I'm back from a specialist maker of robot arms and walking machines that sells through dealers. They need a hollow robot joint module: motor, gearing and servo drive in one housing, with a clear way through the middle for the cables of later joints. They expect to take 400 a year. It's a premium product; torque, mass and repairability come before cost.

**Work.** 137 N m rated, 350 N m peak, 150 degrees a second. The typical load is 28 kg half a metre out, in any attitude, so it also tilts the output. On reversal, the end of that half-metre link may show 0.3 mm of lost motion at most.

**Power off.** The joint must hold 350 N m. Someone may hit the stop button at full speed with the 28 kg on. After power-up it must know its output angle, even if it was moved while off.

**Room.** At most 160 mm across and 185 mm long without plugs, with no more than 100 mm behind the mounting face. Cable way at least 16 mm. Mass under 7.5 kg.

**Fixed link.** Bored 110 H7, it slides on from the rear against our mounting face. Twelve M5 screws on a 132 circle reach 7.5 mm into us.

**Moving link.** An 80 mm pilot bore and a cup over a 120 mm rim, held by sixteen evenly spaced radial M4 screws, 6 mm behind the face it stops against.

**Electrics.** 48 V DC, about 550 W, passed on to the next joint; their cables have XT30 plugs. CAN and a separate 48 V line through the stop button share one MR30 plug. When that line opens, the joint must stop whatever its software does.

**Surroundings.** Dry indoor use, 5 to 35 °C. Grease must not reach the cables or the floor.

**Service.** Dealers must be able to replace wearing parts in their own workshops with hand tools, without opening the gearing.

---

**What the load asks of the motor**

28 kg at half a metre is 28 x 9.81 x 0.5 = 137 N m, so the rated torque is simply that load held level. The stop case adds its inertia, 28 x 0.5² = 7 kg m².

Direct drive would be the simplest joint. A frameless motor 94 mm across with a 20 mm stack gives 4.2 N m peak. Torque grows with diameter squared and length, so a stator 140 across and 160 long, about all the room allows, gives 4.2 x (140/94)² x 8 = 75 N m. That is far short of 350, so the joint needs a reducer.

A two-stage planetary gear could supply the ratio. With 3 arcminutes of backlash it would move the link's end 500 x 0.00087 = 0.44 mm, over the 0.3 allowed. A strain wave gear has almost no backlash, and the hat type leaves its centre open. Size 32 also has the customer's 132 bolt circle.

The teeth number 240 and 242. With the flexspline's brim fixed and the ring gear as output, the ratio is 242 / 2 = 121. The motor then turns at 25 x 121 = 3,025 rpm. At 70 per cent efficiency it needs 350 / (121 x 0.7) = 4.13 N m peak and 1.62 rated. The motor gives 4.2 and 1.7, so the peak margin is under 2 per cent.

**The brim stays still, the ring gear turns**

The brim lies next to the motor housing and the ring gear at the front. Fixing the ring gear instead would put the reducer's 142 mm outer ring on the output, where the link's cup goes over a 120 rim.

The reducer's crossed roller bearing carries the tilt: 137 N m from the load against about 580, an estimate to confirm with the supplier.

Twelve M5 x 38 screws clamp bearing, brim and fixing disc to the fixing flange from the front. They use 6.8 mm of its 15 mm threads and leave 8.2 for the link's screws, which need 7.5. At peak torque each hole passes 350 / 0.066 / 12 = 442 N, which the clamped faces take by friction: at 0.15 that needs 442 / 0.15 = 2,950 N of preload, and an M5 of class 8.8 gives about 6,000.

**Holding 350 N m with 193 N of springs**

A brake on the output, with two faces at 55 mm radius and friction of 0.35, would need 350 / (2 x 0.35 x 0.055) = 9,100 N of springs. On the motor shaft the gear does the work. Six springs of 32 N press an armature on a lined disc of 30 mm mean radius: 193 x 2 x 0.35 x 0.03 = 4.05 N m, or 490 N m at the output.

Stronger springs would hold more, but in a stop that torque passes through the gear's teeth, whose momentary limit is near 686 N m.

Three posts set an air gap of 0.2 mm. After 0.3 of lining wear the springs still give about 168 N, or 426 N m at the output.

The brake sits ahead of the motor. Behind it, the coil would crowd the magnetic encoders and the motor leads would have to pass it. The price is that the motor comes off before the linings do.

**One true line for the wave generator**

The hollow motor sleeve runs in a 6808 bearing at the front and a 6806 at the rear, 69.5 mm apart between centres. The front one is located both ways. The rear one floats against a wave spring, so heat can lengthen the sleeve.

Three housing joints lie between those bearings. Their spigots are drawn with 0.02 mm of interference, but H7/n6 can still leave 0.012 of play in each; p6, not in the model yet, would rule that out. The brim and cam pilots are drawn with only 0.01 of play each, because the cam has no coupling to forgive an offset. The limits of H6/h5 allow 0.037 and 0.027, or 0.032 off centre against the 0.02 intended, so these pieces must be paired by measurement.

The sleeve is 42CrMo4, hardened where the seal runs and ground. The heavily threaded flanges and the fixing disc are 7075-T6; the other housing pieces are 6061-T6.

**Cables that never touch the fast shaft**

Cables laid straight through the sleeve would rub at 3,025 rpm. A wire tube with an 18 mm bore lines it, turns with the output and clears the sleeve's 24 mm bore by 0.75 all round. Its tail runs in a 6804 bearing in the cover.

Five O-rings close the static joints of the grease room. One shaft seal runs on the sleeve. Another turns with the sleeve and runs on a hardened steel ring on the tube, since its lip would wear aluminium.

**Two angles, one board**

A motor encoder alone loses count if the output is moved while off. A second absolute ring therefore sits on the wire tube, nested inside the motor's ring in one plane. One board reads both across 0.6 mm. Stacking them would need a second board and at least another 1.2 + 0.6 + 0.9 + 1.6 = 4.3 mm of length.

The output ring's hub slides on the tube until both rings are level; shims then set the gap.

**Drive, stop line and leads**

The drive board is screwed inside the cover. Its six transistors press a 2 mm thermal pad to 1.5 against the metal. The stop line alone feeds the brake and the gate drivers, so opening it shuts the bridge and closes the brake without the processor.

All internal leads lie on the fixed side and none twists. The brake lead runs in a groove deep enough for its plug to pass the stator. Each lead has a loop along the wall, so that it can be plugged in with the cover held off.

**Four hundred a year from bar and tube**

A casting would still need every seat turned, so the housings are turned and then milled. Coaxial seats are cut in one chucking where they matter most: bearing, brake pilot and rear spigot in the fixing disc, and bearing and spigot seat in the encoder ring. The armature and the brake plate are laser cut and then ground flat, since any bow eats into the gap. Reducer, motor kit, coil, linings, bearings and seals are bought.

**Building it, and getting back to the brake**

Assembly starts at the fixing disc: seal, bearing, sleeve, brake. The fixing flange goes on from the rear and the reducer from the front. Then come motor ring, stator, rotor, rear bearing, encoder ring and the motor's encoder hub with the sleeve nut. The wire tube passes through from the front, and the output's encoder hub, the reading board and the cover close the rear.

For new linings, everything behind the brake comes off rearward over the tube: cover, reading board, output encoder hub, sleeve nut, motor encoder hub, encoder ring, rear bearing, spacer, rotor, motor ring. The gearing stays closed. Grooves at the motor ring's ends take a lever to part the tight spigots. The magnets pull hard. Four strips of 0.4 mm plastic, packed with the new linings, therefore go through the encoder ring's windows into the 0.6 mm air gap before that ring comes off, and guide the rotor.

**Check against the brief**

Larger sockets, and seal seats that open from outside, are not in the model that follows. They wait for the buyer's answers to the two questions below, which hold up its release. So do a third question, on braking energy, and the tests of the brake's self-test and of the supply fuse.

- Rated 137 N m: 1.7 x 121 x 0.7 = 144 by calculation; heating at 35 °C to be tested.
- Peak 350 N m: 356 by calculation. To be tested, above all with cold grease and at full speed, where the motor's shaft power alone is 1,310 W, or 27 A at 48 V. If it falls short, the motor needs a longer stack, wound for the same speed. The supplier must also confirm the reducer's limit for repeated peaks.
- Speed 150 degrees a second: needs 3,025 rpm; to be tested under load.
- Tilt: 137 against an estimated 580 N m; to be confirmed.
- Lost motion 0.3 mm: to be tested.
- Holding 350 N m: 490 new and 426 worn by calculation at friction of 0.35. To be tested, since the linings are rated on steel and run here on nickel plating. Contaminated linings at 0.2 would give only 280 new and 244 worn from the brake itself. At each start the drive therefore pushes against the closed brake, first one way and then the other, each time until it slips or the motor reaches 4.1 N m. The load's own pull helps one push and hinders the other, so it drops out of their mean. If that mean is under 350 / 121 = 2.9 N m, the drive refuses to move the joint. The limit leaves room for the rated load's 137 / 121 = 1.13 on top of the 2.9, and stays under the motor's 4.2. Friction in the gearing adds to both pushes; tests must show how much to deduct for it.
- Stop at full speed: to be tested. The estimate allows about 9 kg m² against 7; larger inertias must run slower.
- Angle after power-up: met by the output encoder, absolute within one turn.
- Size: met, 142 across against 160, 167.4 long over the sockets against 185, 90.4 behind the mounting face against 100.
- Cable way: met, 18 mm against 16.
- Mass: 6.4 kg estimated against 7.5; to be weighed.
- Link interfaces and plugs: met, with a 110 g6 pilot and 8.2 mm of M5 thread for 7.5; an 80 pilot, 120 rim and sixteen M4 at 6 mm; two XT30 and one MR30. A groove 0.5 mm deep at the root of our pilot lets the fixed link seat even with a sharp edge; a plain 1 mm radius there would need a 1 mm chamfer in the link's bore.
- 48 V passed on: partly met. The sockets carry 15 A continuously. Lifting the rated load at full speed takes 137 x 2.62 / 0.7 = 513 W at the motor's shaft, or about 12 A if motor and drive lose a tenth, which is to be measured. That leaves about 3 A for the joints after it; a second one of this size at full load would need its own supply cable. The module's manual therefore prescribes a slow 15 A fuse for each chain at the robot's supply, so that overloaded plugs can't burn; tests must show that it bears the chain's peaks, which exceed the 27 A of this motor's shaft power, and blows before the plugs overheat. Question to the buyer: do later joints need more than 3 A, and may the plugs then be larger?
- Stop independent of software: met by the circuit's layout; to be tested.
- Grease: sealed; leak test to come.
- Dealer service: met for the brake linings, though the motor must come off first; missed for the two shaft seals, the output bearing's own seal and the reducer's bearings, since changing them opens the gearing. How to draw the front bearing off the sleeve, and the bonded tail bearing out of the cover, is still to be worked out. Seats that open from outside would need a new layout of bearings and flanges, so the buyer is to be asked whether modules may come back to us for these three seals and the reducer's bearings.
- Cost: not costed.

Two weak spots remain. The socket window is open, so the module has no dust or water rating. It also has no braking resistor: lowering the rated load returns 137 x 2.62 x 0.7 = 250 W, which the robot's supply must absorb. Question to the buyer: can it? If not, a resistor must be added.

design.py (build123d, millimetres) builds the pieces and their assembly, and ends with product, the parts list, where each made piece names the folder of its shop programs. Part 1 of 2:

FILE: design.py
"""Hollow robot joint module: strain wave reducer, brake, frameless motor, two encoders and servo drive on one axis.

The pieces share the module's axis as z. z = 0 is the rear face of the fixing flange, and +z points to the rear cover.
"""

from math import cos, degrees, dist, radians, sin

from build123d import *


# Main diameters
FLANGE_D = 142
BODY_D = 110  # pilot of the fixed link, H7/g6
RING_D = 109.7  # behind the pilot, so that the link slides over
OUTPUT_D = 120
BORE_D = 18
PILOT_D = 80

# Stations along the axis, front to rear
PILOT_Z = -77
OUTPUT_FACE_Z = -73
GEAR_FRONT_Z = -61
GEAR_REAR_Z = -47
RACE_FRONT_Z = -46.2
BRIM_FRONT_Z = -22.6
BRIM_REAR_Z = -19
FLANGE_FRONT_Z = -15
MOTOR_FRONT_Z = 22
MOTOR_REAR_Z = 44.5
COVER_RIM_Z = 63
COVER_FACE_Z = 83
BOSS_Z = 86

# Fits and edges
SLIP = 0.03  # pilots, off the shaft
CLOSE = 0.01  # H6/h5, off the shaft: the brim and cam pilots, which centre the wave generator within 0.02, and the encoder hubs
BOND = 0.04  # bonded seats
STATOR_BOND = 0.12  # in the bore, as the stator is bought to size
SEAL_TIGHT = 0.004  # share of its diameter by which a shaft seal is oversize, DIN 3760
TIGHT = 0.01  # bearing journals, k5
SNUG = 0.02  # H7/n6: the three spigots between the rotor's bearings have no play; their screws hold them
COVER_SLIP = 0.08  # the cover centres itself on the tube
SEAM = 0.2
LEAD_IN = 0.3
EDGE = 0.5

# Metric screws: pitch, clearance hole, cap head diameter, key size
PITCH = {2: 0.4, 2.5: 0.45, 3: 0.5, 4: 0.7, 5: 0.8}
CLEARANCE = {2: 2.2, 2.5: 2.9, 3: 3.4, 5: 5.5}
HEAD_D = {2: 3.8, 2.5: 4.5, 3: 5.5, 5: 8.5}
KEY_AF = {2: 1.5, 2.5: 2, 3: 2.5, 5: 4}
SINK_D = 6.72  # ISO 10642 M3
DOWEL_D, DOWEL_L = 3, 6  # ISO 2338
DOWEL_TIGHT, DOWEL_HOLE = 2.98, 3.5  # the hole that keeps the pin
DOWEL_LOOSE = 3.1  # the hole that the pin enters: it only clocks the piece, which its spigot centres
DOWEL_DRILL, DOWEL_DRILL_DEPTH = 2.8, 4.2

# Hole circles: diameter, count, first angle, and the step if they don't go all round
FLANGE_BOLTS = (132, 12, 0)  # size 32 hat unit, M5; the reducer's screws take 6.8 of each thread and leave 8.2, for a link's screws that go 7.5 deep
FLANGE_RADIALS = (FLANGE_D, 12, 22.5)
OUTPUT_BOLTS = (100, 16, 0)  # size 32 hat unit, M5
OUTPUT_RADIALS = (OUTPUT_D, 16, 11.25)
COVER_BOLTS = (104, 4, 30)
BOARD_BOLTS = (60, 3, 60)
PORT_BOLTS = (76, 2, 105, 45)  # one on each side of the sockets
TIE_BOLTS = (102, 4, 75)
LEAD_GROOVE = (93, 1, 270)
RING_DOWEL_FRONT = (103, 1, 0)
RING_DOWEL_REAR = (103, 1, 90)
COVER_DOWEL = (103, 1, 180)
FLANGE_DOWEL = (132, 1, 15)
OUTPUT_DOWEL = (95, 1, 11.25)
TUBE_BOLTS = (34, 6, 0)
CAM_BOLTS = (50, 6, 0)
RETAINER_BOLTS = (60, 4, 0)
BRAKE_POSTS = (75, 3, 15)
BRAKE_BOLTS = (75, 3, 75)
BRAKE_SPRINGS = (75, 6, 45)
BRAKE_DOWEL = (75, 1, 90)
STANDOFFS = (74, 4, 45)
WINDOWS = (71, 4, 0)
NUT_PINS = (34.5, 2, 90)  # for a pin spanner
OUTPUT_POSE = 5.6

# Ball bearings and shaft seals: bore, outside, width
FRONT_BEARING = (40, 52, 7)  # 6808
REAR_BEARING = (30, 42, 7)  # 6806
TAIL_BEARING = (20, 32, 7)  # 6804
SLEEVE_SEAL = (45, 58, 7)
TUBE_SEAL = (28, 37, 4)
SLEEVE_CONE, TUBE_CONE = (41.6, 4.5), (25.2, 4)  # lead-ins of 20 degrees for the lips, DIN 3760: first diameter, length

# O-rings and their face grooves
CORD = 1.5
BRIM_ORING, GEAR_ORING, RACE_ORING, TUBE_ORING = 118, 86, 89, 40
ORING_GROOVE_W, ORING_GROOVE_DEPTH = 2.1, 1.15

# Reducer, size 32
FLEX_TEETH, RING_TEETH = 240, 242
RATIO = RING_TEETH / (RING_TEETH - FLEX_TEETH)
GEAR_D = 110
BRIM_PILOT_D = 112
CUP_D, CUP_WALL, TOOTH_TIP_D = 80, 0.5, 82
CAM_D, CAM_SQUEEZE, CAM_BORE = 59, 1.3, 42
CAM_FRONT_Z, CAM_REAR_Z, CAM_SCREW_Z = -60, -48, -55
ROLLER_CIRCLE, ROLLER_D, ROLLERS, ROLLER_Z = 111, 7, 44, -31
RACE_SEAL_D, RACE_SEAL_Z = 122, -41
RACE_THREAD = 11

# Fixing flange
FLANGE_RADIAL_Z = -5
RADIAL_M, RADIAL_THREAD = 4, 6.5
ROOT_R, ROOT_D, ROOT_W = 0.4, BODY_D - 1, 1.5  # a groove at the pilot's root, so that a link with a sharp edge seats on the face
SPIGOT_D, SPIGOT_L = 97, 2.5
SPIGOT_ROOM = SPIGOT_L + 0.5
STATOR_D = 94
FLANGE_RECESS_D, FLANGE_RECESS_Z = 116, -4
TIE_THREAD, TIE_SEAT_Z, TIE_HEAD_ROOM = 8.5, 59.5, 6
LEAD_GROOVE_W = 10  # open to the bore, and deep enough for the brake's plug to pass the stator

# Fixing disc and bearing retainer
DISC_HUB_D, DISC_FRONT_Z = 68, -21
SEAL_FRONT_Z = -31
FRONT_BEARING_Z = -22
RETAINER_Z = FRONT_BEARING_Z + FRONT_BEARING[2]
RETAINER_D, RETAINER_BORE, RETAINER_T, RETAINER_THREAD = 69, 48.5, 3, 6
RETAINER_ROOM = 0.5  # over the retainer and its screws, so that the brake seats on the disc alone
BRAKE_Z = RETAINER_Z + RETAINER_T + RETAINER_ROOM
DISC_REAR_Z = BRAKE_Z + 1.5
BRAKE_THREAD = 6

# Brake: 193 N of springs hold the output's peak torque, and slip before a stop at full speed overloads the reducer's teeth.
# The hot coil pulls 350 N across 0.5 of gap, so the linings may wear 0.3
BRAKE_D, BRAKE_BORE, BRAKE_T = 84, 44, 15
COIL_BORE, COIL_D, COIL_DEPTH = 54, 67, 11.5
LEAD_SLOT, LEAD_SLOT_W, LEAD_SLOT_DEPTH = (COIL_D - 1, *LEAD_GROOVE[1:]), 4, 5  # open to the pole face, so that the coil drops in with its lead
AIR_GAP, ARMATURE_T, PLATE_T = 0.2, 3.8, 2.8
LINING_BORE, LINING_D, LINING_T, CARRIER_T = 52, 68, 1, 3
POLE_Z = BRAKE_Z + BRAKE_T
ARMATURE_Z = POLE_Z + AIR_GAP
LINING_Z = ARMATURE_Z + ARMATURE_T
CARRIER_Z = LINING_Z + LINING_T
PLATE_Z = CARRIER_Z + CARRIER_T + LINING_T
POST_D, POST_BORE, POST_SEAT_D, POST_THREAD = 5.5, 3.2, 5.6, 7.5
POST_Z, BRAKE_SCREW_Z = POLE_Z - 2, POLE_Z - 4
POST_L = PLATE_Z - POST_Z
GUIDE_NOTCH = 5.8
POCKET_D, POCKET_DEPTH = 6, 13
SPRING_D, SPRING_WIRE, SPRING_COILS, SPRING_FREE = 5.5, 1, 8, 15.5
SPRING_L = POCKET_DEPTH + AIR_GAP
SQUARE_AF, SQUARE_D, SQUARE_Z, SQUARE_PLAY, SQUARE_R, SQUARE_LEAD_IN = 35, 39.6, 5, 0.15, 4, 0.7

# Motor
STATOR_Z, STACK, STATOR_BORE, SLOTS = 21, 20, 60, 18
TOOTH_W, SHOE_D, YOKE_D = 5.4, 64, 85
COIL_W, END_TURN, WINDING_REAR_Z = 10.8, 3.5, 46
STATOR_LIP_D = 90
ROTOR_Z, ROTOR_L, ROTOR_BORE, ROTOR_D = 20, 22, 34, 53
ROTOR_REAR_Z = ROTOR_Z + ROTOR_L
SPACER_D, SPACER_BORE = 40, 30.05
MAGNET_T, POLES = 2.9, 20
KEY_W, KEY_L, KEY_DEPTH, KEY_Z = 4, 14, 2.5, 31
GROOVE_W, GROOVE_D = 2, 108.4

# Motor sleeve; its nut clamps hub, rear bearing, spacer and rotor, so that all come off again for the brake's linings
SLEEVE_FLANGE_D, SLEEVE_FLANGE_T = 56, 6
SLEEVE_FRONT_BORE, SLEEVE_BORE, SLEEVE_STEP_Z = 34, 24, -8
SNAP_GROOVE_D, SNAP_GROOVE_W, SNAP_D, SNAP_T = 38.5, 1.6, 43.1, 1.5
REAR_BEARING_Z = MOTOR_REAR_Z + SPIGOT_ROOM
HUB_Z = REAR_BEARING_Z + REAR_BEARING[2]
HUB_FLOOR_Z, NUT_Z, SLEEVE_REAR_Z = 58.2, 59.6, 62.6
ROTOR_SEAT_END_Z, HUB_SEAT_END_Z = ROTOR_REAR_Z - EDGE, HUB_FLOOR_Z - LEAD_IN
SLEEVE_M, FINE_PITCH, SLEEVE_FLAT = 28, 1, 13
NUT_D, PIN_HOLE_D = 40, 3
RING_ABUTMENT_D = 33.5

# Encoder ring
WAVE_ROOM, WAVE_T, WAVE_FREE, WAVE_BORE, WAVE_D, WAVES = 1.5, 0.45, 2.3, 35.5, 41.5, 4  # 60 N on the rear bearing
WEB_Z, WEB_BORE = 57.5, 35
RING_BORE = 93
WINDOW_W, WINDOW_ARC = 19, 40
LEAD_GROOVE_END_Z = WEB_Z + 1
COVER_THREAD, STANDOFF_THREAD = 9, 7

# Encoders; the output hub slides on the tube until its ring lies level with the motor's, and shims then set the one gap
MAGNET_Z, MAGNET_RING_T, SENSOR_GAP, SENSOR_T = 65, 1.2, 0.6, 0.9
SENSOR_WIDTHS = (5, 7)  # DFN16 and QFN48
MOTOR_TRACK, OUTPUT_TRACK = (50.5, 64.5), (29, 44.5)
MOTOR_HUB_RECESS, HUB_LIP, FLOOR_HOLE_D, FLAT_PLAY, D_HOLE = 47, 1, 25, 0.05, 28.2
OUTPUT_HUB_Z, OUTPUT_HUB_END_Z, OUTPUT_HUB_BORE, OUTPUT_HUB_NECK, HUB_TRAVEL = 63.5, 75, 21.5, 27, 0.5
SET_SCREWS, SET_SCREW_Z, SET_M, SET_L = (OUTPUT_HUB_NECK, 2, 0, 90), 72, 2.5, 3
TUBE_FLAT, TUBE_FLAT_Z = OUTPUT_HUB_BORE / 2 - 0.4, SET_SCREW_Z - 2.5
SENSOR_ANGLES = (90, 180)
ENCODER_BOARD_Z = MAGNET_Z + MAGNET_RING_T + SENSOR_GAP + SENSOR_T
ENCODER_BOARD_D, ENCODER_BOARD_BORE, EAR_W = 68, 28, 9
STANDOFF_L, STANDOFF_AF, STANDOFF_STUD = 10, 5.5, 6
SHIM_D, SHIM_T = 6, ENCODER_BOARD_Z - STANDOFF_L - WEB_Z  # chosen from 0.1 to 0.5 to set the sensor gap
BOARD_T, BOARD_HOLE = 1.6, 3.2

# Output flange and wire tube
OUTPUT_RADIAL_Z = -67
OUTPUT_LIP, OUTPUT_HEAD_ROOM, OUTPUT_SEAT_Z = 2, 9.5, -67.5
OUTPUT_RECESS_D, OUTPUT_WEB_Z = 83, -70
TUBE_D, TUBE_SPIGOT_D, TUBE_FLANGE_D, TUBE_FLANGE_T = 22.5, 24, 46, 9
TUBE_THREAD = 6  # the screw holes are blind, since grease lies behind the flange
WEAR_RING_Z, WEAR_RING_END_Z, WEAR_RING_BORE, WEAR_RING_TIGHT = OUTPUT_WEB_Z + TUBE_FLANGE_T, -49, 23, 0.04
TUBE_STEP_Z = OUTPUT_HUB_END_Z + HUB_TRAVEL

# Rear cover
COVER_CHAMFER = 1.5
BOSS_BASE_D, BOSS_TOP_D, BOSS_HOLE_D = 40, 32, 26
NOTCH_W, NOTCH_DEPTH = 5.6, 3
COVER_FLOOR_Z, COVER_POCKET_Z = 78, 80.5
COVER_POCKET = (38, 96)
BOARD_BOSSES = ((BOARD_BOLTS, 8), (PORT_BOLTS, 6))  # with their diameters
PORT_THREAD = 3  # blind
TAIL_BEARING_Z = COVER_FLOOR_Z
TUBE_END_Z = TAIL_BEARING_Z + TAIL_BEARING[2]

# Sockets in the cover: x is radial and y tangential, at PORT_ANGLE
PORT_ANGLE, PORT_RADIUS = 120, 35
PORT_WINDOW, PORT_WINDOW_Y, PORT_WINDOW_R = (12.2, 20.2), 4.7, 1.2
POWER_PORTS = [(PORT_RADIUS + side * 2.8, 8.9) for side in (1, -1)]
XT30, XT30_PINS = (10.2, 5.2), (2, 5, 2)  # AMASS XT30: outline; count, pitch and diameter of the pins
MR30, MR30_PINS = (11.4, 5.2), (3, 3.5, 1.6)  # AMASS MR30
PORT_H, PORT_DEPTH, PORT_WALL = 12.4, 6.5, 0.7
PIN_PLAY, PIN_TAIL = 0.3, 0.6  # in and beyond the board

# Drive board and what it carries
DRIVE_BOARD_D, DRIVE_BOARD_BORE = 95, 40
DRIVE_BOARD_Z = COVER_FLOOR_Z - BOARD_T
BRIDGE_ANGLES, BRIDGE_RADII = (202, 224, 246), (42, 33.5)
FET = (6, 5, 1)
PAD_RADII, PAD_OVERHANG, PAD_T = (30, 46), 7, 2
MOTOR_SOCKET = (12, 9.1, 5.4)  # AMASS MR30PW: width, length, height
MOTOR_SOCKET_AT, MOTOR_PIN_SETBACK, MOTOR_PIN_GRIP, MOTOR_PLUG_L = (39, 275), 8.7, 2, 6
SIGNAL_PITCH, SIGNAL_L, SIGNAL_H, SIGNAL_PLUG_L = 1.25, 4.2, 3.4, 1.5  # Molex PicoBlade
# Signal sockets: ways, radius, angle, and 1 if the mouth looks anticlockwise
BRAKE_SOCKET = (3, 41.5, 80, 1)
THERMISTOR_SOCKET = (2, 42, 54, 1)
HARNESS_DRIVE_SOCKET = (8, 38, 27, 1)
HARNESS_ENCODER_SOCKET = (8, 24, 286, -1)

# Service loops: every lead runs clockwise along the wall, in a lane (radius, z) of its own
LEAD_D, THERMISTOR_LEAD_D, BEND_R = 2.4, 0.8, 8
PHASE_LANE, BRAKE_LANE, THERMISTOR_LANE, HARNESS_LANE = (45, 61.7), (46.3, 70.8), (46.3, 67.6), (43.3, 70.8)

# Turned sections: the outer and the inner contour, front to rear, as (diameter, z, chamfer)
FIXING_FLANGE = (
    [(FLANGE_D, FLANGE_FRONT_Z, EDGE), (FLANGE_D, 0, EDGE), (ROOT_D, 0), (ROOT_D, ROOT_W), (BODY_D - SLIP, ROOT_W + EDGE), (BODY_D - SLIP, MOTOR_FRONT_Z, EDGE)],
    [(FLANGE_RECESS_D, FLANGE_FRONT_Z, EDGE), (FLANGE_RECESS_D, FLANGE_RECESS_Z, EDGE), (STATOR_D, FLANGE_RECESS_Z, EDGE),
     (STATOR_D, MOTOR_FRONT_Z - SPIGOT_ROOM, LEAD_IN), (SPIGOT_D, MOTOR_FRONT_Z - SPIGOT_ROOM), (SPIGOT_D, MOTOR_FRONT_Z, LEAD_IN)])
MOTOR_RING = (
    [(SPIGOT_D + SNUG, MOTOR_FRONT_Z - SPIGOT_L, LEAD_IN), (SPIGOT_D + SNUG, MOTOR_FRONT_Z), (GROOVE_D, MOTOR_FRONT_Z),
     (GROOVE_D, MOTOR_FRONT_Z + GROOVE_W), (RING_D, MOTOR_FRONT_Z + GROOVE_W, SEAM), (RING_D, MOTOR_REAR_Z - GROOVE_W, SEAM),
     (GROOVE_D, MOTOR_REAR_Z - GROOVE_W), (GROOVE_D, MOTOR_REAR_Z), (SPIGOT_D + SNUG, MOTOR_REAR_Z), (SPIGOT_D + SNUG, MOTOR_REAR_Z + SPIGOT_L, LEAD_IN)],
    [(STATOR_LIP_D, MOTOR_FRONT_Z - SPIGOT_L, LEAD_IN), (STATOR_LIP_D, STATOR_Z), (STATOR_D + STATOR_BOND, STATOR_Z), (STATOR_D + STATOR_BOND, MOTOR_REAR_Z + SPIGOT_L, LEAD_IN)])
ENCODER_RING = (
    [(RING_D, MOTOR_REAR_Z, SEAM), (RING_D, COVER_RIM_Z, SEAM), (SPIGOT_D - COVER_SLIP, COVER_RIM_Z), (SPIGOT_D - COVER_SLIP, COVER_RIM_Z + SPIGOT_L, LEAD_IN)],
    [(SPIGOT_D, MOTOR_REAR_Z, LEAD_IN), (SPIGOT_D, REAR_BEARING_Z), (REAR_BEARING[1] + CLOSE, REAR_BEARING_Z, EDGE), (REAR_BEARING[1] + CLOSE, HUB_Z + WAVE_ROOM),
     (WEB_BORE, HUB_Z + WAVE_ROOM), (WEB_BORE, WEB_Z, LEAD_IN), (RING_BORE, WEB_Z), (RING_BORE, COVER_RIM_Z + SPIGOT_L, LEAD_IN)])
REAR_COVER = (
    [(RING_D, COVER_RIM_Z, SEAM), (RING_D, COVER_FACE_Z, COVER_CHAMFER), (BOSS_BASE_D, COVER_FACE_Z), (BOSS_TOP_D, BOSS_Z)],
    [(SPIGOT_D, COVER_RIM_Z, LEAD_IN), (SPIGOT_D, COVER_FLOOR_Z), (TAIL_BEARING[1] + BOND, COVER_FLOOR_Z, LEAD_IN), (TAIL_BEARING[1] + BOND, TUBE_END_Z),
     (TAIL_BEARING[1] - 3, TUBE_END_Z), (BOSS_HOLE_D, TUBE_END_Z + 0.4), (BOSS_HOLE_D, BOSS_Z, SEAM)])
FIXING_DISC = (
    [(DISC_HUB_D, SEAL_FRONT_Z, 1), (DISC_HUB_D, DISC_FRONT_Z, 1), (BRIM_PILOT_D - CLOSE, DISC_FRONT_Z, EDGE), (BRIM_PILOT_D - CLOSE, BRIM_REAR_Z),
     (FLANGE_D, BRIM_REAR_Z, LEAD_IN), (FLANGE_D, FLANGE_FRONT_Z, LEAD_IN), (FLANGE_RECESS_D + SNUG, FLANGE_FRONT_Z), (FLANGE_RECESS_D + SNUG, DISC_REAR_Z, EDGE)],
    [(SLEEVE_SEAL[1], SEAL_FRONT_Z, EDGE), (SLEEVE_SEAL[1], SEAL_FRONT_Z + SLEEVE_SEAL[2]), (RETAINER_BORE, SEAL_FRONT_Z + SLEEVE_SEAL[2]), (RETAINER_BORE, FRONT_BEARING_Z),
     (FRONT_BEARING[1], FRONT_BEARING_Z), (FRONT_BEARING[1], RETAINER_Z, EDGE), (RETAINER_D + 0.6, RETAINER_Z), (RETAINER_D + 0.6, BRAKE_Z, LEAD_IN),
     (BRAKE_D, BRAKE_Z), (BRAKE_D, DISC_REAR_Z, LEAD_IN)])
OUTPUT_FLANGE = (
    [(PILOT_D - SLIP, PILOT_Z, EDGE), (PILOT_D - SLIP, OUTPUT_FACE_Z), (OUTPUT_D, OUTPUT_FACE_Z, EDGE), (OUTPUT_D, GEAR_FRONT_Z + OUTPUT_LIP, EDGE)],
    [(TUBE_SPIGOT_D, PILOT_Z, LEAD_IN), (TUBE_SPIGOT_D, OUTPUT_WEB_Z, EDGE), (OUTPUT_RECESS_D, OUTPUT_WEB_Z, 4), (OUTPUT_RECESS_D, GEAR_FRONT_Z, EDGE),
     (GEAR_D, GEAR_FRONT_Z), (GEAR_D, GEAR_FRONT_Z + OUTPUT_LIP, LEAD_IN)])
WIRE_TUBE = (
    [(TUBE_SPIGOT_D - COVER_SLIP, PILOT_Z, LEAD_IN), (TUBE_SPIGOT_D - COVER_SLIP, OUTPUT_WEB_Z), (TUBE_FLANGE_D, OUTPUT_WEB_Z, LEAD_IN), (TUBE_FLANGE_D, WEAR_RING_Z, LEAD_IN),
     (WEAR_RING_BORE + WEAR_RING_TIGHT, WEAR_RING_Z), (WEAR_RING_BORE + WEAR_RING_TIGHT, WEAR_RING_END_Z), (TUBE_D, WEAR_RING_END_Z + 1), (TUBE_D, OUTPUT_HUB_Z - HUB_TRAVEL),
     (OUTPUT_HUB_BORE - CLOSE, OUTPUT_HUB_Z - HUB_TRAVEL), (OUTPUT_HUB_BORE - CLOSE, TUBE_STEP_Z, LEAD_IN), (TAIL_BEARING[0] - CLOSE, TUBE_STEP_Z), (TAIL_BEARING[0] - CLOSE, TUBE_END_Z, LEAD_IN)],
    [(BORE_D, PILOT_Z, 1), (BORE_D, TUBE_END_Z, LEAD_IN)])
WEAR_RING = (
    [(TUBE_SEAL[0], WEAR_RING_Z, LEAD_IN), (TUBE_SEAL[0], WEAR_RING_END_Z - TUBE_CONE[1]), (TUBE_CONE[0], WEAR_RING_END_Z)],
    [(WEAR_RING_BORE, WEAR_RING_Z, EDGE), (WEAR_RING_BORE, WEAR_RING_END_Z)])
MOTOR_SLEEVE = (
    [(CAM_BORE - CLOSE, CAM_FRONT_Z, EDGE), (CAM_BORE - CLOSE, CAM_REAR_Z), (SLEEVE_FLANGE_D, CAM_REAR_Z, LEAD_IN), (SLEEVE_FLANGE_D, CAM_REAR_Z + SLEEVE_FLANGE_T, LEAD_IN),
     (SLEEVE_SEAL[0], CAM_REAR_Z + SLEEVE_FLANGE_T), (SLEEVE_SEAL[0], FRONT_BEARING_Z - SLEEVE_CONE[1]), (SLEEVE_CONE[0], FRONT_BEARING_Z), (FRONT_BEARING[0] + TIGHT, FRONT_BEARING_Z),
     (FRONT_BEARING[0] + TIGHT, RETAINER_Z + 0.8), (SQUARE_D, RETAINER_Z + 0.8), (SQUARE_D, ROTOR_Z, EDGE), (ROTOR_BORE - SLIP, ROTOR_Z), (ROTOR_BORE - SLIP, ROTOR_SEAT_END_Z, EDGE),
     (REAR_BEARING[0] + TIGHT, ROTOR_SEAT_END_Z), (REAR_BEARING[0] + TIGHT, HUB_Z), (REAR_BEARING[0] - CLOSE, HUB_Z), (REAR_BEARING[0] - CLOSE, HUB_SEAT_END_Z, LEAD_IN),
     (SLEEVE_M, HUB_SEAT_END_Z), (SLEEVE_M, SLEEVE_REAR_Z, EDGE)],
    [(TUBE_SEAL[1], CAM_FRONT_Z, EDGE), (TUBE_SEAL[1], CAM_FRONT_Z + TUBE_SEAL[2]), (SLEEVE_FRONT_BORE, CAM_FRONT_Z + TUBE_SEAL[2]), (SLEEVE_FRONT_BORE, SLEEVE_STEP_Z - 5),
     (SLEEVE_BORE, SLEEVE_STEP_Z), (SLEEVE_BORE, SLEEVE_REAR_Z)])
ROTOR_SPACER = (
    [(SPACER_D, ROTOR_REAR_Z), (SPACER_D, ROTOR_REAR_Z + 1.5), (RING_ABUTMENT_D, REAR_BEARING_Z - EDGE), (RING_ABUTMENT_D, REAR_BEARING_Z)],
    [(SPACER_BORE, ROTOR_REAR_Z, LEAD_IN), (SPACER_BORE, REAR_BEARING_Z)])
SLEEVE_NUT = ([(NUT_D, NUT_Z, LEAD_IN), (NUT_D, SLEEVE_REAR_Z, LEAD_IN)], [(SLEEVE_M, NUT_Z), (SLEEVE_M, SLEEVE_REAR_Z)])
BRAKE_BODY = (
    [(BRAKE_D - SLIP, BRAKE_Z, EDGE), (BRAKE_D - SLIP, POLE_Z, LEAD_IN)],
    [(BRAKE_BORE, BRAKE_Z, LEAD_IN), (BRAKE_BORE, POLE_Z, LEAD_IN)])
BRAKE_POST = ([(POST_D, 0, SEAM), (POST_D, POST_L, SEAM)], [(POST_BORE, 0), (POST_BORE, POST_L)])
MOTOR_HUB = (
    [(RING_ABUTMENT_D, HUB_Z), (RING_ABUTMENT_D, HUB_FLOOR_Z), (MOTOR_TRACK[1], HUB_FLOOR_Z, LEAD_IN), (MOTOR_TRACK[1], MAGNET_Z),
     (MOTOR_TRACK[0] - BOND, MAGNET_Z), (MOTOR_TRACK[0] - BOND, MAGNET_Z + HUB_LIP, LEAD_IN)],
    [(REAR_BEARING[0], HUB_Z, LEAD_IN), (REAR_BEARING[0], HUB_FLOOR_Z), (FLOOR_HOLE_D, HUB_FLOOR_Z), (FLOOR_HOLE_D, NUT_Z),
     (MOTOR_HUB_RECESS, NUT_Z), (MOTOR_HUB_RECESS, MAGNET_Z + HUB_LIP, LEAD_IN)])
OUTPUT_HUB = (
    [(OUTPUT_TRACK[1], OUTPUT_HUB_Z, LEAD_IN), (OUTPUT_TRACK[1], MAGNET_Z), (OUTPUT_TRACK[0] - BOND, MAGNET_Z), (OUTPUT_TRACK[0] - BOND, MAGNET_Z + HUB_LIP, LEAD_IN),
     (OUTPUT_HUB_NECK, MAGNET_Z + HUB_LIP), (OUTPUT_HUB_NECK, OUTPUT_HUB_END_Z, LEAD_IN)],
    [(OUTPUT_HUB_BORE, OUTPUT_HUB_Z, LEAD_IN), (OUTPUT_HUB_BORE, OUTPUT_HUB_END_Z, LEAD_IN)])

# Turned groove: root diameter, front z, width
SNAP_GROOVE = (SNAP_GROOVE_D, RETAINER_Z, SNAP_GROOVE_W)


def polar(radius, angle):
    return radius * cos(radians(angle)), radius * sin(radians(angle))


def angles(circle):
    _, count, first, *step = circle
    return [first + k * (step[0] if step else 360 / count) for k in range(count)]


def spots(circle):
    return [polar(circle[0] / 2, angle) for angle in angles(circle)]


def on(circle, z, facing=1):
    """The places of a hole circle on a face at z that looks rearward (1) or forward (-1)."""
    return [Rot(0, 0, angle) * Pos(circle[0] / 2, 0, z) * Rot(0 if facing > 0 else 180, 0, 0) for angle in angles(circle)]


def round_rim(circle, z):
    """The places of radial holes, each looking outward."""
    return [place * Rot(0, 90, 0) for place in on(circle, z)]


def contours(section):
    """The outer and the inner contour of a turned section, with their chamfers worked in."""
    outer, inner = section
    loop, points = [*outer, *inner[::-1]], []
    for k, (d, z, *edge) in enumerate(loop):
        ends = [(d, z)]
        if edge:
            ends = []
            for next_d, next_z, *_ in (loop[k - 1], loop[(k + 1) % len(loop)]):
                share = edge[0] / dist((d / 2, z), (next_d / 2, next_z))
                ends.append((d + (next_d - d) * share, z + (next_z - z) * share))
        points.append(ends)
    return sum(points[:len(outer)], []), sum(points[len(outer):], [])[::-1]


def half_section(section):
    outer, inner = contours(section)
    with BuildSketch(Plane.XZ) as sketch:
        Polygon(*[(d / 2, z) for d, z in outer + inner[::-1]], align=None)
    return sketch.sketch


def ring_section(bore, outside, z, length, chamfer=0):
    edge = (chamfer,) if chamfer else ()
    return half_section([[(d, z, *edge), (d, z + length, *edge)] for d in (outside, bore)])


def groove_section(groove):
    root, z, width = groove
    return ring_section(root, root + 6, z, width)


def oring_groove(bore, z, facing):
    middle = bore + CORD
    return ring_section(middle - ORING_GROOVE_W, middle + ORING_GROOVE_W, z - ORING_GROOVE_DEPTH * (facing > 0), ORING_GROOVE_DEPTH)


def tap_drill_depth(m, thread):
    return thread + 3 * PITCH[m]


def tapped_hole(m, thread, through=False):
    """A chamfered thread at each current location; a blind one runs out in its tap drill."""
    core, floor = m - PITCH[m], thread if through else tap_drill_depth(m, thread)
    wall = [(m, -thread)] if through else [(core, -floor), (core, -thread), (m, -thread)]
    with BuildPart() as hole:
        revolve(half_section(([*wall, (m, -LEAD_IN), (m + 4 * LEAD_IN, LEAD_IN)], [(0, -floor), (0, LEAD_IN)])), Axis.Z)
    add(hole.part, mode=Mode.SUBTRACT)


def dowel_hole(d):
    """A reamed hole that runs out in its pilot drill."""
    CounterSinkHole(d / 2, DOWEL_D / 2 + SEAM, DOWEL_HOLE, 90)
    Hole(DOWEL_DRILL / 2, DOWEL_DRILL_DEPTH)


def rim_notches(circle, width):
    """Round-ended slots that run from a hole circle out through the rim."""
    with BuildSketch() as sketch:
        with Locations(*on(circle, 0)):
            SlotCenterPoint((5, 0), (0, 0), width)
    return sketch.sketch


def lead_groove():
    """The brake lead's way through the rings, open toward the axis."""
    with BuildSketch() as sketch:
        with Locations(*on(LEAD_GROOVE, 0)):
            SlotCenterPoint((-LEAD_GROOVE_W / 2, 0), (0, 0), LEAD_GROOVE_W)
    return sketch.sketch


def flats(distance, circle=(0, 1, 0)):
    """What lies beyond a flat at each angle of a hole circle."""
    with BuildSketch() as sketch:
        with Locations(*on((2 * distance, *circle[1:]), 0)):
            Rectangle(distance / 2, distance, align=(Align.MIN, Align.CENTER))
    return sketch.sketch


def sector(inner, outer, start, end):
    with BuildSketch() as sketch:
        with BuildLine():
            for radius in (inner, outer):
                CenterArc((0, 0), radius, start, end - start)
            for angle in (start, end):
                Line(polar(inner, angle), polar(outer, angle))
        make_face()
    return sketch.sketch


# Housing


def make_fixing_flange():
    with BuildPart() as flange:
        revolve(half_section(FIXING_FLANGE), Axis.Z)
        fillet([e for e in flange.edges().filter_by(GeomType.CIRCLE).filter_by_position(Axis.Z, -0.01, 0.01) if abs(2 * e.radius - ROOT_D) < 0.01], ROOT_R)
        with Locations(*on(FLANGE_BOLTS, 0)):
            tapped_hole(5, -FLANGE_FRONT_Z, through=True)
        with Locations(*round_rim(FLANGE_RADIALS, FLANGE_RADIAL_Z)):
            tapped_hole(RADIAL_M, RADIAL_THREAD)
        with Locations(*on(TIE_BOLTS, MOTOR_FRONT_Z)):
            tapped_hole(3, TIE_THREAD)
        extrude(Pos(Z=FLANGE_RECESS_Z) * lead_groove(), amount=MOTOR_FRONT_Z - FLANGE_RECESS_Z, mode=Mode.SUBTRACT)
        with Locations(*on(RING_DOWEL_FRONT, MOTOR_FRONT_Z), *on(FLANGE_DOWEL, FLANGE_FRONT_Z, -1)):
            dowel_hole(DOWEL_TIGHT)
    return flange.part


def make_motor_ring():
    with BuildPart() as ring:
        revolve(half_section(MOTOR_RING), Axis.Z)
        with Locations(*on(TIE_BOLTS, MOTOR_REAR_Z)):
            Hole(CLEARANCE[3] / 2)
        extrude(Pos(Z=MOTOR_FRONT_Z - SPIGOT_L) * lead_groove(), amount=MOTOR_REAR_Z - MOTOR_FRONT_Z + 2 * SPIGOT_L, mode=Mode.SUBTRACT)
        with Locations(*on(RING_DOWEL_FRONT, MOTOR_FRONT_Z, -1)):
            dowel_hole(DOWEL_LOOSE)
        with Locations(*on(RING_DOWEL_REAR, MOTOR_REAR_Z)):
            dowel_hole(DOWEL_TIGHT)
    return ring.part


def make_encoder_ring():
    with BuildPart() as ring:
        revolve(half_section(ENCODER_RING), Axis.Z)
        with BuildSketch(Plane.XY.offset(WEB_Z)):
            for angle in angles(WINDOWS):
                SlotArc(Edge.make_circle(WINDOWS[0] / 2, start_angle=angle - WINDOW_ARC / 2, end_angle=angle + WINDOW_ARC / 2), WINDOW_W)
        extrude(amount=REAR_BEARING_Z - WEB_Z, mode=Mode.SUBTRACT)
        extrude(Pos(Z=MOTOR_REAR_Z) * lead_groove(), amount=LEAD_GROOVE_END_Z - MOTOR_REAR_Z, mode=Mode.SUBTRACT)
        with Locations(*on(TIE_BOLTS, COVER_RIM_Z)):
            CounterBoreHole(CLEARANCE[3] / 2, TIE_HEAD_ROOM / 2, COVER_RIM_Z - TIE_SEAT_Z)
        with Locations(*on(COVER_BOLTS, COVER_RIM_Z)):
            tapped_hole(2.5, COVER_THREAD)
        with Locations(*on(STANDOFFS, WEB_Z)):
            tapped_hole(3, STANDOFF_THREAD)
        with Locations(*on(RING_DOWEL_REAR, MOTOR_REAR_Z, -1)):
            dowel_hole(DOWEL_LOOSE)
        with Locations(*on(COVER_DOWEL, COVER_RIM_Z)):
            dowel_hole(DOWEL_TIGHT)
    return ring.part


def make_rear_cover():
    with BuildPart() as cover:
        revolve(half_section(REAR_COVER), Axis.Z)
        with BuildSketch(Plane.XY.offset(COVER_FLOOR_Z)):
            Circle(COVER_POCKET[1] / 2)
            Circle(COVER_POCKET[0] / 2, mode=Mode.SUBTRACT)
            for circle, d in BOARD_BOSSES:
                with Locations(*spots(circle)):
                    Circle(d / 2, mode=Mode.SUBTRACT)
        extrude(amount=COVER_POCKET_Z - COVER_FLOOR_Z, mode=Mode.SUBTRACT)
        with BuildSketch(Plane.XY.offset(COVER_POCKET_Z)):
            with Locations(Rot(0, 0, PORT_ANGLE) * Pos(PORT_RADIUS, PORT_WINDOW_Y)):
                RectangleRounded(*PORT_WINDOW, PORT_WINDOW_R)
        extrude(amount=COVER_FACE_Z - COVER_POCKET_Z, mode=Mode.SUBTRACT)
        extrude(Pos(Z=COVER_FACE_Z) * rim_notches(COVER_BOLTS, NOTCH_W), amount=-NOTCH_DEPTH, mode=Mode.SUBTRACT)
        with Locations(*on(COVER_BOLTS, COVER_FACE_Z)):
            Hole(CLEARANCE[2.5] / 2)
        with Locations(*on(BOARD_BOLTS, COVER_FACE_Z)):
            tapped_hole(3, COVER_FACE_Z - COVER_FLOOR_Z, through=True)
        with Locations(*on(PORT_BOLTS, COVER_FLOOR_Z, -1)):
            tapped_hole(2, PORT_THREAD)
        with Locations(*on(COVER_DOWEL, COVER_RIM_Z, -1)):
            dowel_hole(DOWEL_LOOSE)
    return cover.part


def make_fixing_disc():
    with BuildPart() as disc:
        revolve(half_section(FIXING_DISC), Axis.Z)
        revolve(oring_groove(BRIM_ORING, BRIM_REAR_Z, -1), Axis.Z, mode=Mode.SUBTRACT)
        with Locations(*on(FLANGE_BOLTS, FLANGE_FRONT_Z)):
            Hole(CLEARANCE[5] / 2)
        with Locations(*on(FLANGE_DOWEL, FLANGE_FRONT_Z)):
            CounterSinkHole(DOWEL_LOOSE / 2, DOWEL_D / 2 + SEAM, counter_sink_angle=90)
        with Locations(*on(RETAINER_BOLTS, RETAINER_Z)):
            tapped_hole(3, RETAINER_THREAD)
        with Locations(*on(BRAKE_BOLTS, BRAKE_Z)):
            tapped_hole(3, BRAKE_THREAD)
        with Locations(*on(BRAKE_DOWEL, BRAKE_Z)):
            dowel_hole(DOWEL_TIGHT)
    return disc.part


def make_bearing_retainer():
    with BuildPart() as retainer:
        with BuildSketch():
            Circle(RETAINER_D / 2)
            Circle(RETAINER_BORE / 2, mode=Mode.SUBTRACT)
        extrude(amount=RETAINER_T)
        with Locations(*on(RETAINER_BOLTS, RETAINER_T)):
            CounterSinkHole(CLEARANCE[3] / 2, SINK_D / 2, counter_sink_angle=90)
    return retainer.part


# Output and rotor shafts


def make_output_flange():
    with BuildPart() as flange:
        revolve(half_section(OUTPUT_FLANGE), Axis.Z)
        with Locations(*on(OUTPUT_BOLTS, OUTPUT_FACE_Z, -1)):
            CounterBoreHole(CLEARANCE[5] / 2, OUTPUT_HEAD_ROOM / 2, OUTPUT_SEAT_Z - OUTPUT_FACE_Z)
        with Locations(*on(TUBE_BOLTS, PILOT_Z, -1)):
            CounterSinkHole(CLEARANCE[3] / 2, SINK_D / 2, counter_sink_angle=90)
        with Locations(*round_rim(OUTPUT_RADIALS, OUTPUT_RADIAL_Z)):
            tapped_hole(RADIAL_M, RADIAL_THREAD)
        with Locations(*on(OUTPUT_DOWEL, GEAR_FRONT_Z)):
            dowel_hole(DOWEL_TIGHT)
    return flange.part


def make_wire_tube():
    with BuildPart() as tube:
        revolve(half_section(WIRE_TUBE), Axis.Z)
        extrude(Pos(Z=TUBE_FLAT_Z) * flats(TUBE_FLAT, SET_SCREWS), amount=TUBE_STEP_Z - TUBE_FLAT_Z, mode=Mode.SUBTRACT)
        revolve(oring_groove(TUBE_ORING, OUTPUT_WEB_Z, -1), Axis.Z, mode=Mode.SUBTRACT)
        with Locations(*on(TUBE_BOLTS, OUTPUT_WEB_Z, -1)):
            tapped_hole(3, TUBE_THREAD)
    return tube.part


def make_wear_ring():
    with BuildPart() as ring:
        revolve(half_section(WEAR_RING), Axis.Z)
    return ring.part


def make_motor_sleeve():
    with BuildPart() as sleeve:
        revolve(half_section(MOTOR_SLEEVE), Axis.Z)
        revolve(groove_section(SNAP_GROOVE), Axis.Z, mode=Mode.SUBTRACT)
        extrude(Pos(Z=HUB_SEAT_END_Z) * flats(SLEEVE_FLAT), amount=SLEEVE_REAR_Z - HUB_SEAT_END_Z, mode=Mode.SUBTRACT)
        with BuildSketch(Plane.XY.offset(SQUARE_Z)):
            Circle(SQUARE_D)
            Rectangle(SQUARE_AF, SQUARE_AF, mode=Mode.SUBTRACT)
        extrude(amount=ROTOR_Z - SQUARE_Z, mode=Mode.SUBTRACT)
        with BuildSketch(Plane.YZ.offset(ROTOR_BORE / 2)):
            with Locations((0, KEY_Z)):
                SlotOverall(KEY_L, KEY_W, rotation=90)
        extrude(amount=-KEY_DEPTH, mode=Mode.SUBTRACT)
        with Locations(*on(CAM_BOLTS, CAM_REAR_Z, -1)):
            tapped_hole(3, SLEEVE_FLANGE_T, through=True)
    return sleeve.part


def make_rotor_spacer():
    with BuildPart() as spacer:
        revolve(half_section(ROTOR_SPACER), Axis.Z)
    return spacer.part


def make_sleeve_nut():
    with BuildPart() as nut:
        revolve(half_section(SLEEVE_NUT), Axis.Z)
        with Locations(*on(NUT_PINS, SLEEVE_REAR_Z)):
            Hole(PIN_HOLE_D / 2)
    return nut.part


# Brake


def make_brake_body():
    with BuildPart() as body:
        revolve(half_section(BRAKE_BODY), Axis.Z)
        revolve(ring_section(COIL_BORE, COIL_D, POLE_Z - COIL_DEPTH, COIL_DEPTH), Axis.Z, mode=Mode.SUBTRACT)
        extrude(Pos(Z=POLE_Z) * rim_notches(LEAD_SLOT, LEAD_SLOT_W), amount=-LEAD_SLOT_DEPTH, mode=Mode.SUBTRACT)
        with Locations(*on(BRAKE_SPRINGS, POLE_Z)):
            Hole(POCKET_D / 2, POCKET_DEPTH)
        with Locations(*on(BRAKE_POSTS, POLE_Z)):
            Hole(POST_SEAT_D / 2, POLE_Z - POST_Z)
        with Locations(*on(BRAKE_POSTS, POST_Z)):
            tapped_hole(3, POST_THREAD)
        with Locations(*on(BRAKE_BOLTS, POLE_Z)):
            CounterBoreHole(CLEARANCE[3] / 2, TIE_HEAD_ROOM / 2, POLE_Z - BRAKE_SCREW_Z)
        with Locations(*on(BRAKE_DOWEL, BRAKE_Z, -1)):
            dowel_hole(DOWEL_LOOSE)
    return body.part


def make_brake_coil():
    with BuildPart() as coil:
        revolve(ring_section(COIL_BORE + 0.2, COIL_D - 0.2, POLE_Z - COIL_DEPTH, COIL_DEPTH - 0.5, EDGE), Axis.Z)
    return coil.part


def make_armature():
    with BuildPart() as armature:
        with BuildSketch():
            Circle(BRAKE_D / 2)
            Circle(BRAKE_BORE / 2, mode=Mode.SUBTRACT)
            add(rim_notches(BRAKE_POSTS, GUIDE_NOTCH), mode=Mode.SUBTRACT)
        extrude(amount=ARMATURE_T)
    return armature.part


def make_brake_plate():
    with BuildPart() as plate:
        with BuildSketch():
            Circle(BRAKE_D / 2)
            Circle(BRAKE_BORE / 2, mode=Mode.SUBTRACT)
        extrude(amount=PLATE_T)
        with Locations(*on(BRAKE_POSTS, PLATE_T)):
            CounterSinkHole(CLEARANCE[3] / 2, SINK_D / 2, counter_sink_angle=90)
    return plate.part


def make_friction_disc():
    """The carrier of the two linings; its chamfers find the sleeve's square from anywhere on the rotor seat."""
    with BuildPart() as disc:
        with BuildSketch():
            Circle(LINING_D / 2)
            RectangleRounded(SQUARE_AF + SQUARE_PLAY, SQUARE_AF + SQUARE_PLAY, SQUARE_R, mode=Mode.SUBTRACT)
        extrude(amount=CARRIER_T)
        chamfer([edge for face in disc.faces().filter_by(Axis.Z) for edge in face.inner_wires()[0].edges()], SQUARE_LEAD_IN)
    return disc.part


def make_brake_lining():
    with BuildPart() as lining:
        revolve(ring_section(LINING_BORE, LINING_D, 0, LINING_T), Axis.Z)
    return lining.part


def make_brake_post():
    with BuildPart() as post:
        revolve(half_section(BRAKE_POST), Axis.Z)
    return post.part


def make_brake_spring():
    with BuildPart() as spring:
        revolve(ring_section(SPRING_D - 2 * SPRING_WIRE, SPRING_D, 0, SPRING_L), Axis.Z)
    return spring.part


# Encoders and boards


def make_motor_encoder_hub():
    with BuildPart() as hub:
        revolve(half_section(MOTOR_HUB), Axis.Z)
        with BuildSketch(Plane.XY.offset(HUB_FLOOR_Z)):
            Circle(D_HOLE / 2)
            add(flats(SLEEVE_FLAT + FLAT_PLAY), mode=Mode.SUBTRACT)
        extrude(amount=NUT_Z - HUB_FLOOR_Z, mode=Mode.SUBTRACT)
    return hub.part


def make_output_encoder_hub():
    with BuildPart() as hub:
        revolve(half_section(OUTPUT_HUB), Axis.Z)
        with Locations(*round_rim(SET_SCREWS, SET_SCREW_Z)):
            Hole(SET_M / 2, (OUTPUT_HUB_NECK - OUTPUT_HUB_BORE) / 2 + 1)
    return hub.part


def make_magnet_ring(track):
    with BuildPart() as ring:
        revolve(ring_section(*track, MAGNET_Z, MAGNET_RING_T), Axis.Z)
    return ring.part


def make_encoder_board():
    with BuildPart() as board:
        with BuildSketch() as outline:
            Circle(ENCODER_BOARD_D / 2)
            for angle in angles(STANDOFFS)[:2]:
                SlotCenterToCenter(STANDOFFS[0], EAR_W, rotation=angle)
            fillet([v for v in outline.vertices() if abs(dist((v.X, v.Y), (0, 0)) - ENCODER_BOARD_D / 2) < 0.01 and abs(v.Y) > 1], 1.5)
            Circle(ENCODER_BOARD_BORE / 2, mode=Mode.SUBTRACT)
        extrude(amount=BOARD_T)
        with Locations(*on(STANDOFFS, BOARD_T)):
            Hole(BOARD_HOLE / 2)
    return board.part


def make_drive_board():
    with BuildPart() as board:
        with BuildSketch():
            Circle(DRIVE_BOARD_D / 2)
            Circle(DRIVE_BOARD_BORE / 2, mode=Mode.SUBTRACT)
        extrude(amount=BOARD_T)
        with Locations(*on(BOARD_BOLTS, BOARD_T)):
            Hole(BOARD_HOLE / 2)
        with Locations(*on(PORT_BOLTS, BOARD_T)):
            Hole(CLEARANCE[2] / 2)
        for places, pins in ((POWER_PINS, XT30_PINS), (BUS_PINS + MOTOR_PINS, MR30_PINS)):
            with Locations(*[(place.position.X, place.position.Y, BOARD_T) for place in places]):
                Hole((pins[2] + PIN_PLAY) / 2)
    return board.part


def make_thermal_pad():
    with BuildPart() as pad:
        extrude(sector(*PAD_RADII, BRIDGE_ANGLES[0] - PAD_OVERHANG, BRIDGE_ANGLES[-1] + PAD_OVERHANG), amount=PAD_T, dir=(0, 0, 1))
    return pad.part


def make_chip(length, width, height):
    with BuildPart() as chip:
        Box(length, width, height, align=(Align.CENTER, Align.CENTER, Align.MIN))
    return chip.part


def make_shim():
    with BuildPart() as shim:
        revolve(ring_section(3.05, SHIM_D, 0, SHIM_T), Axis.Z)
    return shim.part


def make_standoff():
    with BuildPart() as standoff:
        with BuildSketch():
            RegularPolygon(STANDOFF_AF / 2, 6, major_radius=False)
        extrude(amount=STANDOFF_L)
        Cylinder(3 / 2, STANDOFF_STUD, align=(Align.CENTER, Align.CENTER, Align.MAX))
        with Locations((0, 0, STANDOFF_L)):
            Hole(3 / 2, STANDOFF_L - 2)
    return standoff.part


# Sockets and plugs


def pin_row(pins):
    count, pitch, _ = pins
    return [Pos((k - (count - 1) / 2) * pitch, 0) for k in range(count)]


def make_port(size, pins):
    """An upright socket; the two round corners key it."""
    with BuildPart() as port:
        with BuildSketch() as outline:
            Rectangle(*size)
            fillet(outline.vertices().group_by(Axis.X)[-1], 1.9)
            fillet(outline.vertices().group_by(Axis.X)[0], 0.8)
        extrude(amount=PORT_H)
        with BuildSketch(Plane.XY.offset(PORT_H)):
            add(outline.sketch)
            offset(amount=-PORT_WALL)
        extrude(amount=-PORT_DEPTH, mode=Mode.SUBTRACT)
        with Locations(*pin_row(pins)):
            Hole(pins[2] / 2)
    return port.part


def make_contact(d):
    with BuildPart() as pin:
        with BuildSketch(Plane.XY.offset(-BOARD_T - PIN_TAIL)):
            Circle(d / 2)
        extrude(amount=PIN_TAIL + BOARD_T + PORT_H - 0.7)
        fillet(pin.edges().sort_by(Axis.Z)[-1], d / 3)
    return pin.part


def make_bent_contact():
    d, (_, length, height) = MR30_PINS[2], MOTOR_SOCKET
    with BuildPart() as pin:
        with BuildLine(Plane.XZ) as way:
            FilletPolyline((0, -BOARD_T - PIN_TAIL), (0, height / 2), (MOTOR_PIN_SETBACK - length / 2 + MOTOR_PIN_GRIP, height / 2), radius=d)
        with BuildSketch(Plane.XY.offset(-BOARD_T - PIN_TAIL)):
            Circle(d / 2)
        sweep(path=way.line)
    return pin.part


def signal_size(ways):
    return (ways - 1) * SIGNAL_PITCH + 3, SIGNAL_L, SIGNAL_H


def tongue(size, clearance=0):
    """The keyed section that a side-entry plug pushes into its socket."""
    width, length, height = size
    with BuildSketch(Plane.YZ.offset(length / 2)) as sketch:
        with Locations((0, height / 2)):
            Rectangle(width - 1 + clearance, height - 1 + clearance)
        chamfer(sketch.vertices().group_by(Axis.Y)[-1], height / 6)
    return sketch.sketch


def make_socket(size):
    """A side-entry socket that lies on z = 0, with its mouth toward +x."""
    width, length, height = size
    with BuildPart() as socket:
        Box(length, width, height, align=(Align.CENTER, Align.CENTER, Align.MIN))
        extrude(tongue(size), amount=-0.7 * length, mode=Mode.SUBTRACT)
    return socket.part


def make_motor_socket():
    _, length, height = MOTOR_SOCKET
    with BuildPart() as socket:
        add(make_socket(MOTOR_SOCKET))
        with Locations(*[Pos(-length / 2, pin.position.X, height / 2) * Rot(0, -90, 0) for pin in pin_row(MR30_PINS)]):
            Hole(MR30_PINS[2] / 2, MOTOR_PIN_GRIP)
    return socket.part


def make_plug(size, grip):
    width, length, height = size
    with BuildPart() as plug:
        with Locations((length / 2, 0, height / 2)):
            Box(grip, width, height - 0.4, align=(Align.MIN, Align.CENTER, Align.CENTER))
        extrude(tongue(size, 0.02), amount=-0.65 * length)
    return plug.part


# Reducer: its teeth are left out


def make_flexspline():
    cup, skin = CUP_D + 2 * CUP_WALL, BRIM_FRONT_Z + CUP_WALL
    with BuildPart() as spline:
        revolve(half_section((
            [(TOOTH_TIP_D, GEAR_FRONT_Z + 0.5), (TOOTH_TIP_D, GEAR_REAR_Z), (cup, GEAR_REAR_Z + 2), (cup, BRIM_FRONT_Z, 1.5), (FLANGE_D, BRIM_FRONT_Z, SEAM), (FLANGE_D, BRIM_REAR_Z, LEAD_IN)],
            [(CUP_D, GEAR_FRONT_Z + 0.5), (CUP_D, skin, 1.8), (BRIM_PILOT_D, skin), (BRIM_PILOT_D, BRIM_REAR_Z, EDGE)])), Axis.Z)
        with Locations(*on(FLANGE_BOLTS, BRIM_REAR_Z)):
            Hole(CLEARANCE[5] / 2)
    return spline.part

def make_ring_gear():
    with BuildPart() as gear:
        revolve(ring_section(TOOTH_TIP_D + 0.2, GEAR_D - SLIP, GEAR_FRONT_Z, GEAR_REAR_Z - GEAR_FRONT_Z, EDGE), Axis.Z)
        revolve(oring_groove(GEAR_ORING, GEAR_FRONT_Z, -1), Axis.Z, mode=Mode.SUBTRACT)
        revolve(oring_groove(RACE_ORING, GEAR_REAR_Z, 1), Axis.Z, mode=Mode.SUBTRACT)
        with Locations(*on(OUTPUT_BOLTS, GEAR_FRONT_Z, -1)):
            Hole(CLEARANCE[5] / 2)
        with Locations(*on(OUTPUT_DOWEL, GEAR_FRONT_Z, -1)):
            Hole(DOWEL_LOOSE / 2, DOWEL_HOLE)
    return gear.part


def raceway():
    with BuildSketch(Plane.XZ) as sketch:
        with Locations((ROLLER_CIRCLE / 2, ROLLER_Z)):
            Rectangle(ROLLER_D, ROLLER_D, rotation=45)
    return sketch.sketch


def make_outer_race():
    bore = ROLLER_CIRCLE + 1
    with BuildPart() as race:
        revolve(half_section((
            [(FLANGE_D, RACE_FRONT_Z, EDGE), (FLANGE_D, BRIM_FRONT_Z, LEAD_IN)],
            [(RACE_SEAL_D, RACE_FRONT_Z, LEAD_IN), (RACE_SEAL_D, RACE_SEAL_Z), (bore, RACE_SEAL_Z), (bore, BRIM_FRONT_Z, EDGE)])), Axis.Z)
        revolve(raceway(), Axis.Z, mode=Mode.SUBTRACT)
        revolve(oring_groove(BRIM_ORING, BRIM_FRONT_Z, 1), Axis.Z, mode=Mode.SUBTRACT)
        with Locations(*on(FLANGE_BOLTS, BRIM_FRONT_Z)):
            Hole(CLEARANCE[5] / 2)
    return race.part


def make_inner_race():
    with BuildPart() as race:
        revolve(ring_section(CUP_D + 7, GEAR_D, GEAR_REAR_Z, BRIM_FRONT_Z - 2 - GEAR_REAR_Z, EDGE), Axis.Z)
        revolve(raceway(), Axis.Z, mode=Mode.SUBTRACT)
        with Locations(*on(OUTPUT_BOLTS, GEAR_REAR_Z, -1)):
            Hole(5 / 2, RACE_THREAD)
    return race.part


def make_roller_set():
    with BuildPart() as rollers:
        revolve(ring_section(ROLLER_CIRCLE - 0.6, ROLLER_CIRCLE + 0.6, ROLLER_Z - 1.5, 3), Axis.Z)
        with Locations(*[place * Rot(0, 45 if k % 2 else -45, 0) for k, place in enumerate(on((ROLLER_CIRCLE, ROLLERS, 0), ROLLER_Z))]):
            Cylinder(ROLLER_D / 2 - 0.02, ROLLER_D - 0.3)
    return rollers.part


def oval(d):
    """The wave generator's ellipse, with its long axis d."""
    return d / 2, (d - CAM_SQUEEZE) / 2


def make_cam():
    with BuildPart() as cam:
        with BuildSketch(Plane.XY.offset(CAM_FRONT_Z)):
            Ellipse(*oval(CAM_D))
        extrude(amount=CAM_REAR_Z - CAM_FRONT_Z)
        with Locations((0, 0, CAM_REAR_Z)):
            CounterSinkHole(CAM_BORE / 2, CAM_BORE / 2 + EDGE, counter_sink_angle=90)
        with Locations(*on(CAM_BOLTS, CAM_FRONT_Z, -1)):
            CounterBoreHole(CLEARANCE[3] / 2, TIE_HEAD_ROOM / 2, CAM_SCREW_Z - CAM_FRONT_Z)
    return cam.part


def make_flexible_bearing():
    ring_t, ball_d, balls, middle = 1.7, 7.9, 23, (CAM_FRONT_Z + CAM_REAR_Z) / 2
    a, b = oval((CAM_D + CUP_D) / 2)
    with BuildPart() as bearing:
        with BuildSketch(Plane.XY.offset(CAM_FRONT_Z)):
            Ellipse(*oval(CUP_D - 0.06))
            Ellipse(*oval(CUP_D - 2 * ring_t), mode=Mode.SUBTRACT)
            Ellipse(*oval(CAM_D + 2 * ring_t))
            Ellipse(*oval(CAM_D), mode=Mode.SUBTRACT)
        extrude(amount=CAM_REAR_Z - CAM_FRONT_Z)
        with Locations(*[(a * x, b * y, middle) for x, y in spots((2, balls, 4))]):
            Sphere(ball_d / 2)
        revolve(ring_section(a + b - 2.5, a + b + 2.5, middle + 2, 3), Axis.Z)
    return bearing.part


# Motor kit


def make_stator_core():
    with BuildPart() as core:
        with BuildSketch(Plane.XY.offset(STATOR_Z)):
            Circle(STATOR_D / 2)
            Circle(YOKE_D / 2, mode=Mode.SUBTRACT)
            with PolarLocations((STATOR_BORE + YOKE_D) / 4 + 0.5, SLOTS):
                Rectangle((YOKE_D - STATOR_BORE) / 2, TOOTH_W)
            with PolarLocations(0, SLOTS):
                add(sector(STATOR_BORE / 2, SHOE_D / 2, -8, 8))
        extrude(amount=STACK)
        chamfer([e for e in core.edges().filter_by(GeomType.CIRCLE) if abs(2 * e.radius - STATOR_D) < 0.01], EDGE)
    return core.part


def make_stator_winding():
    with BuildPart() as winding:
        with BuildSketch(*[Plane(place) for place in round_rim((SHOE_D + 0.6, SLOTS, 0), STATOR_Z + STACK / 2)]):
            RectangleRounded(STACK + 2 * END_TURN, COIL_W, 4)
            Rectangle(STACK, TOOTH_W, mode=Mode.SUBTRACT)
        extrude(amount=(YOKE_D - SHOE_D) / 2 - 1)
        revolve(ring_section(SHOE_D + 5, YOKE_D + 4, WINDING_REAR_Z - 2.5, 2.5, EDGE), Axis.Z)
    return winding.part


def make_rotor_yoke():
    with BuildPart() as yoke:
        revolve(ring_section(ROTOR_BORE, ROTOR_D, ROTOR_Z, ROTOR_L, EDGE), Axis.Z)
        for z in (ROTOR_Z, ROTOR_Z + ROTOR_L - 8):
            revolve(ring_section(ROTOR_BORE + 7, ROTOR_D - 6, z, 8), Axis.Z, mode=Mode.SUBTRACT)
        with Locations((ROTOR_BORE / 2, 0, ROTOR_Z + ROTOR_L / 2)):
            Box(2 * (KEY_W - KEY_DEPTH + 0.2), KEY_W + 0.04, ROTOR_L, mode=Mode.SUBTRACT)
    return yoke.part


def make_rotor_magnet():
    half = 0.44 * 360 / POLES
    with BuildPart() as magnet:
        extrude(Pos(Z=STATOR_Z - 0.5) * sector(ROTOR_D / 2, ROTOR_D / 2 + MAGNET_T, -half, half), amount=STACK + 1, dir=(0, 0, 1))
    return magnet.part


# Standard parts


def ball_track(size):
    with BuildSketch(Plane.XZ) as sketch:
        with Locations(((size[0] + size[1]) / 4, size[2] / 2)):
            Circle(1.62)
    return sketch.sketch


def make_inner_ring(size):
    bore, outside, width = size
    with BuildPart() as ring:
        revolve(ring_section(bore, bore + 4, 0, width, LEAD_IN), Axis.Z)
        with Locations(*on(((bore + outside) / 2, bore // 2, 9), width / 2)):
            Sphere(1.6)
    return ring.part


def shield_section(size, z):
    return ring_section(size[0] + 4.1, size[1] - 3.6, z, 0.6)


def make_outer_ring(size, shields=True):
    bore, outside, width = size
    with BuildPart() as ring:
        revolve(ring_section(outside - 3.6, outside, 0, width), Axis.Z)
        chamfer([e for e in ring.edges().filter_by(GeomType.CIRCLE) if abs(2 * e.radius - outside) < 0.01], LEAD_IN)
        revolve(ball_track(size), Axis.Z, mode=Mode.SUBTRACT)
        for z in (0.4, width - 1) if shields else ():
            revolve(shield_section(size, z), Axis.Z)
    return ring.part
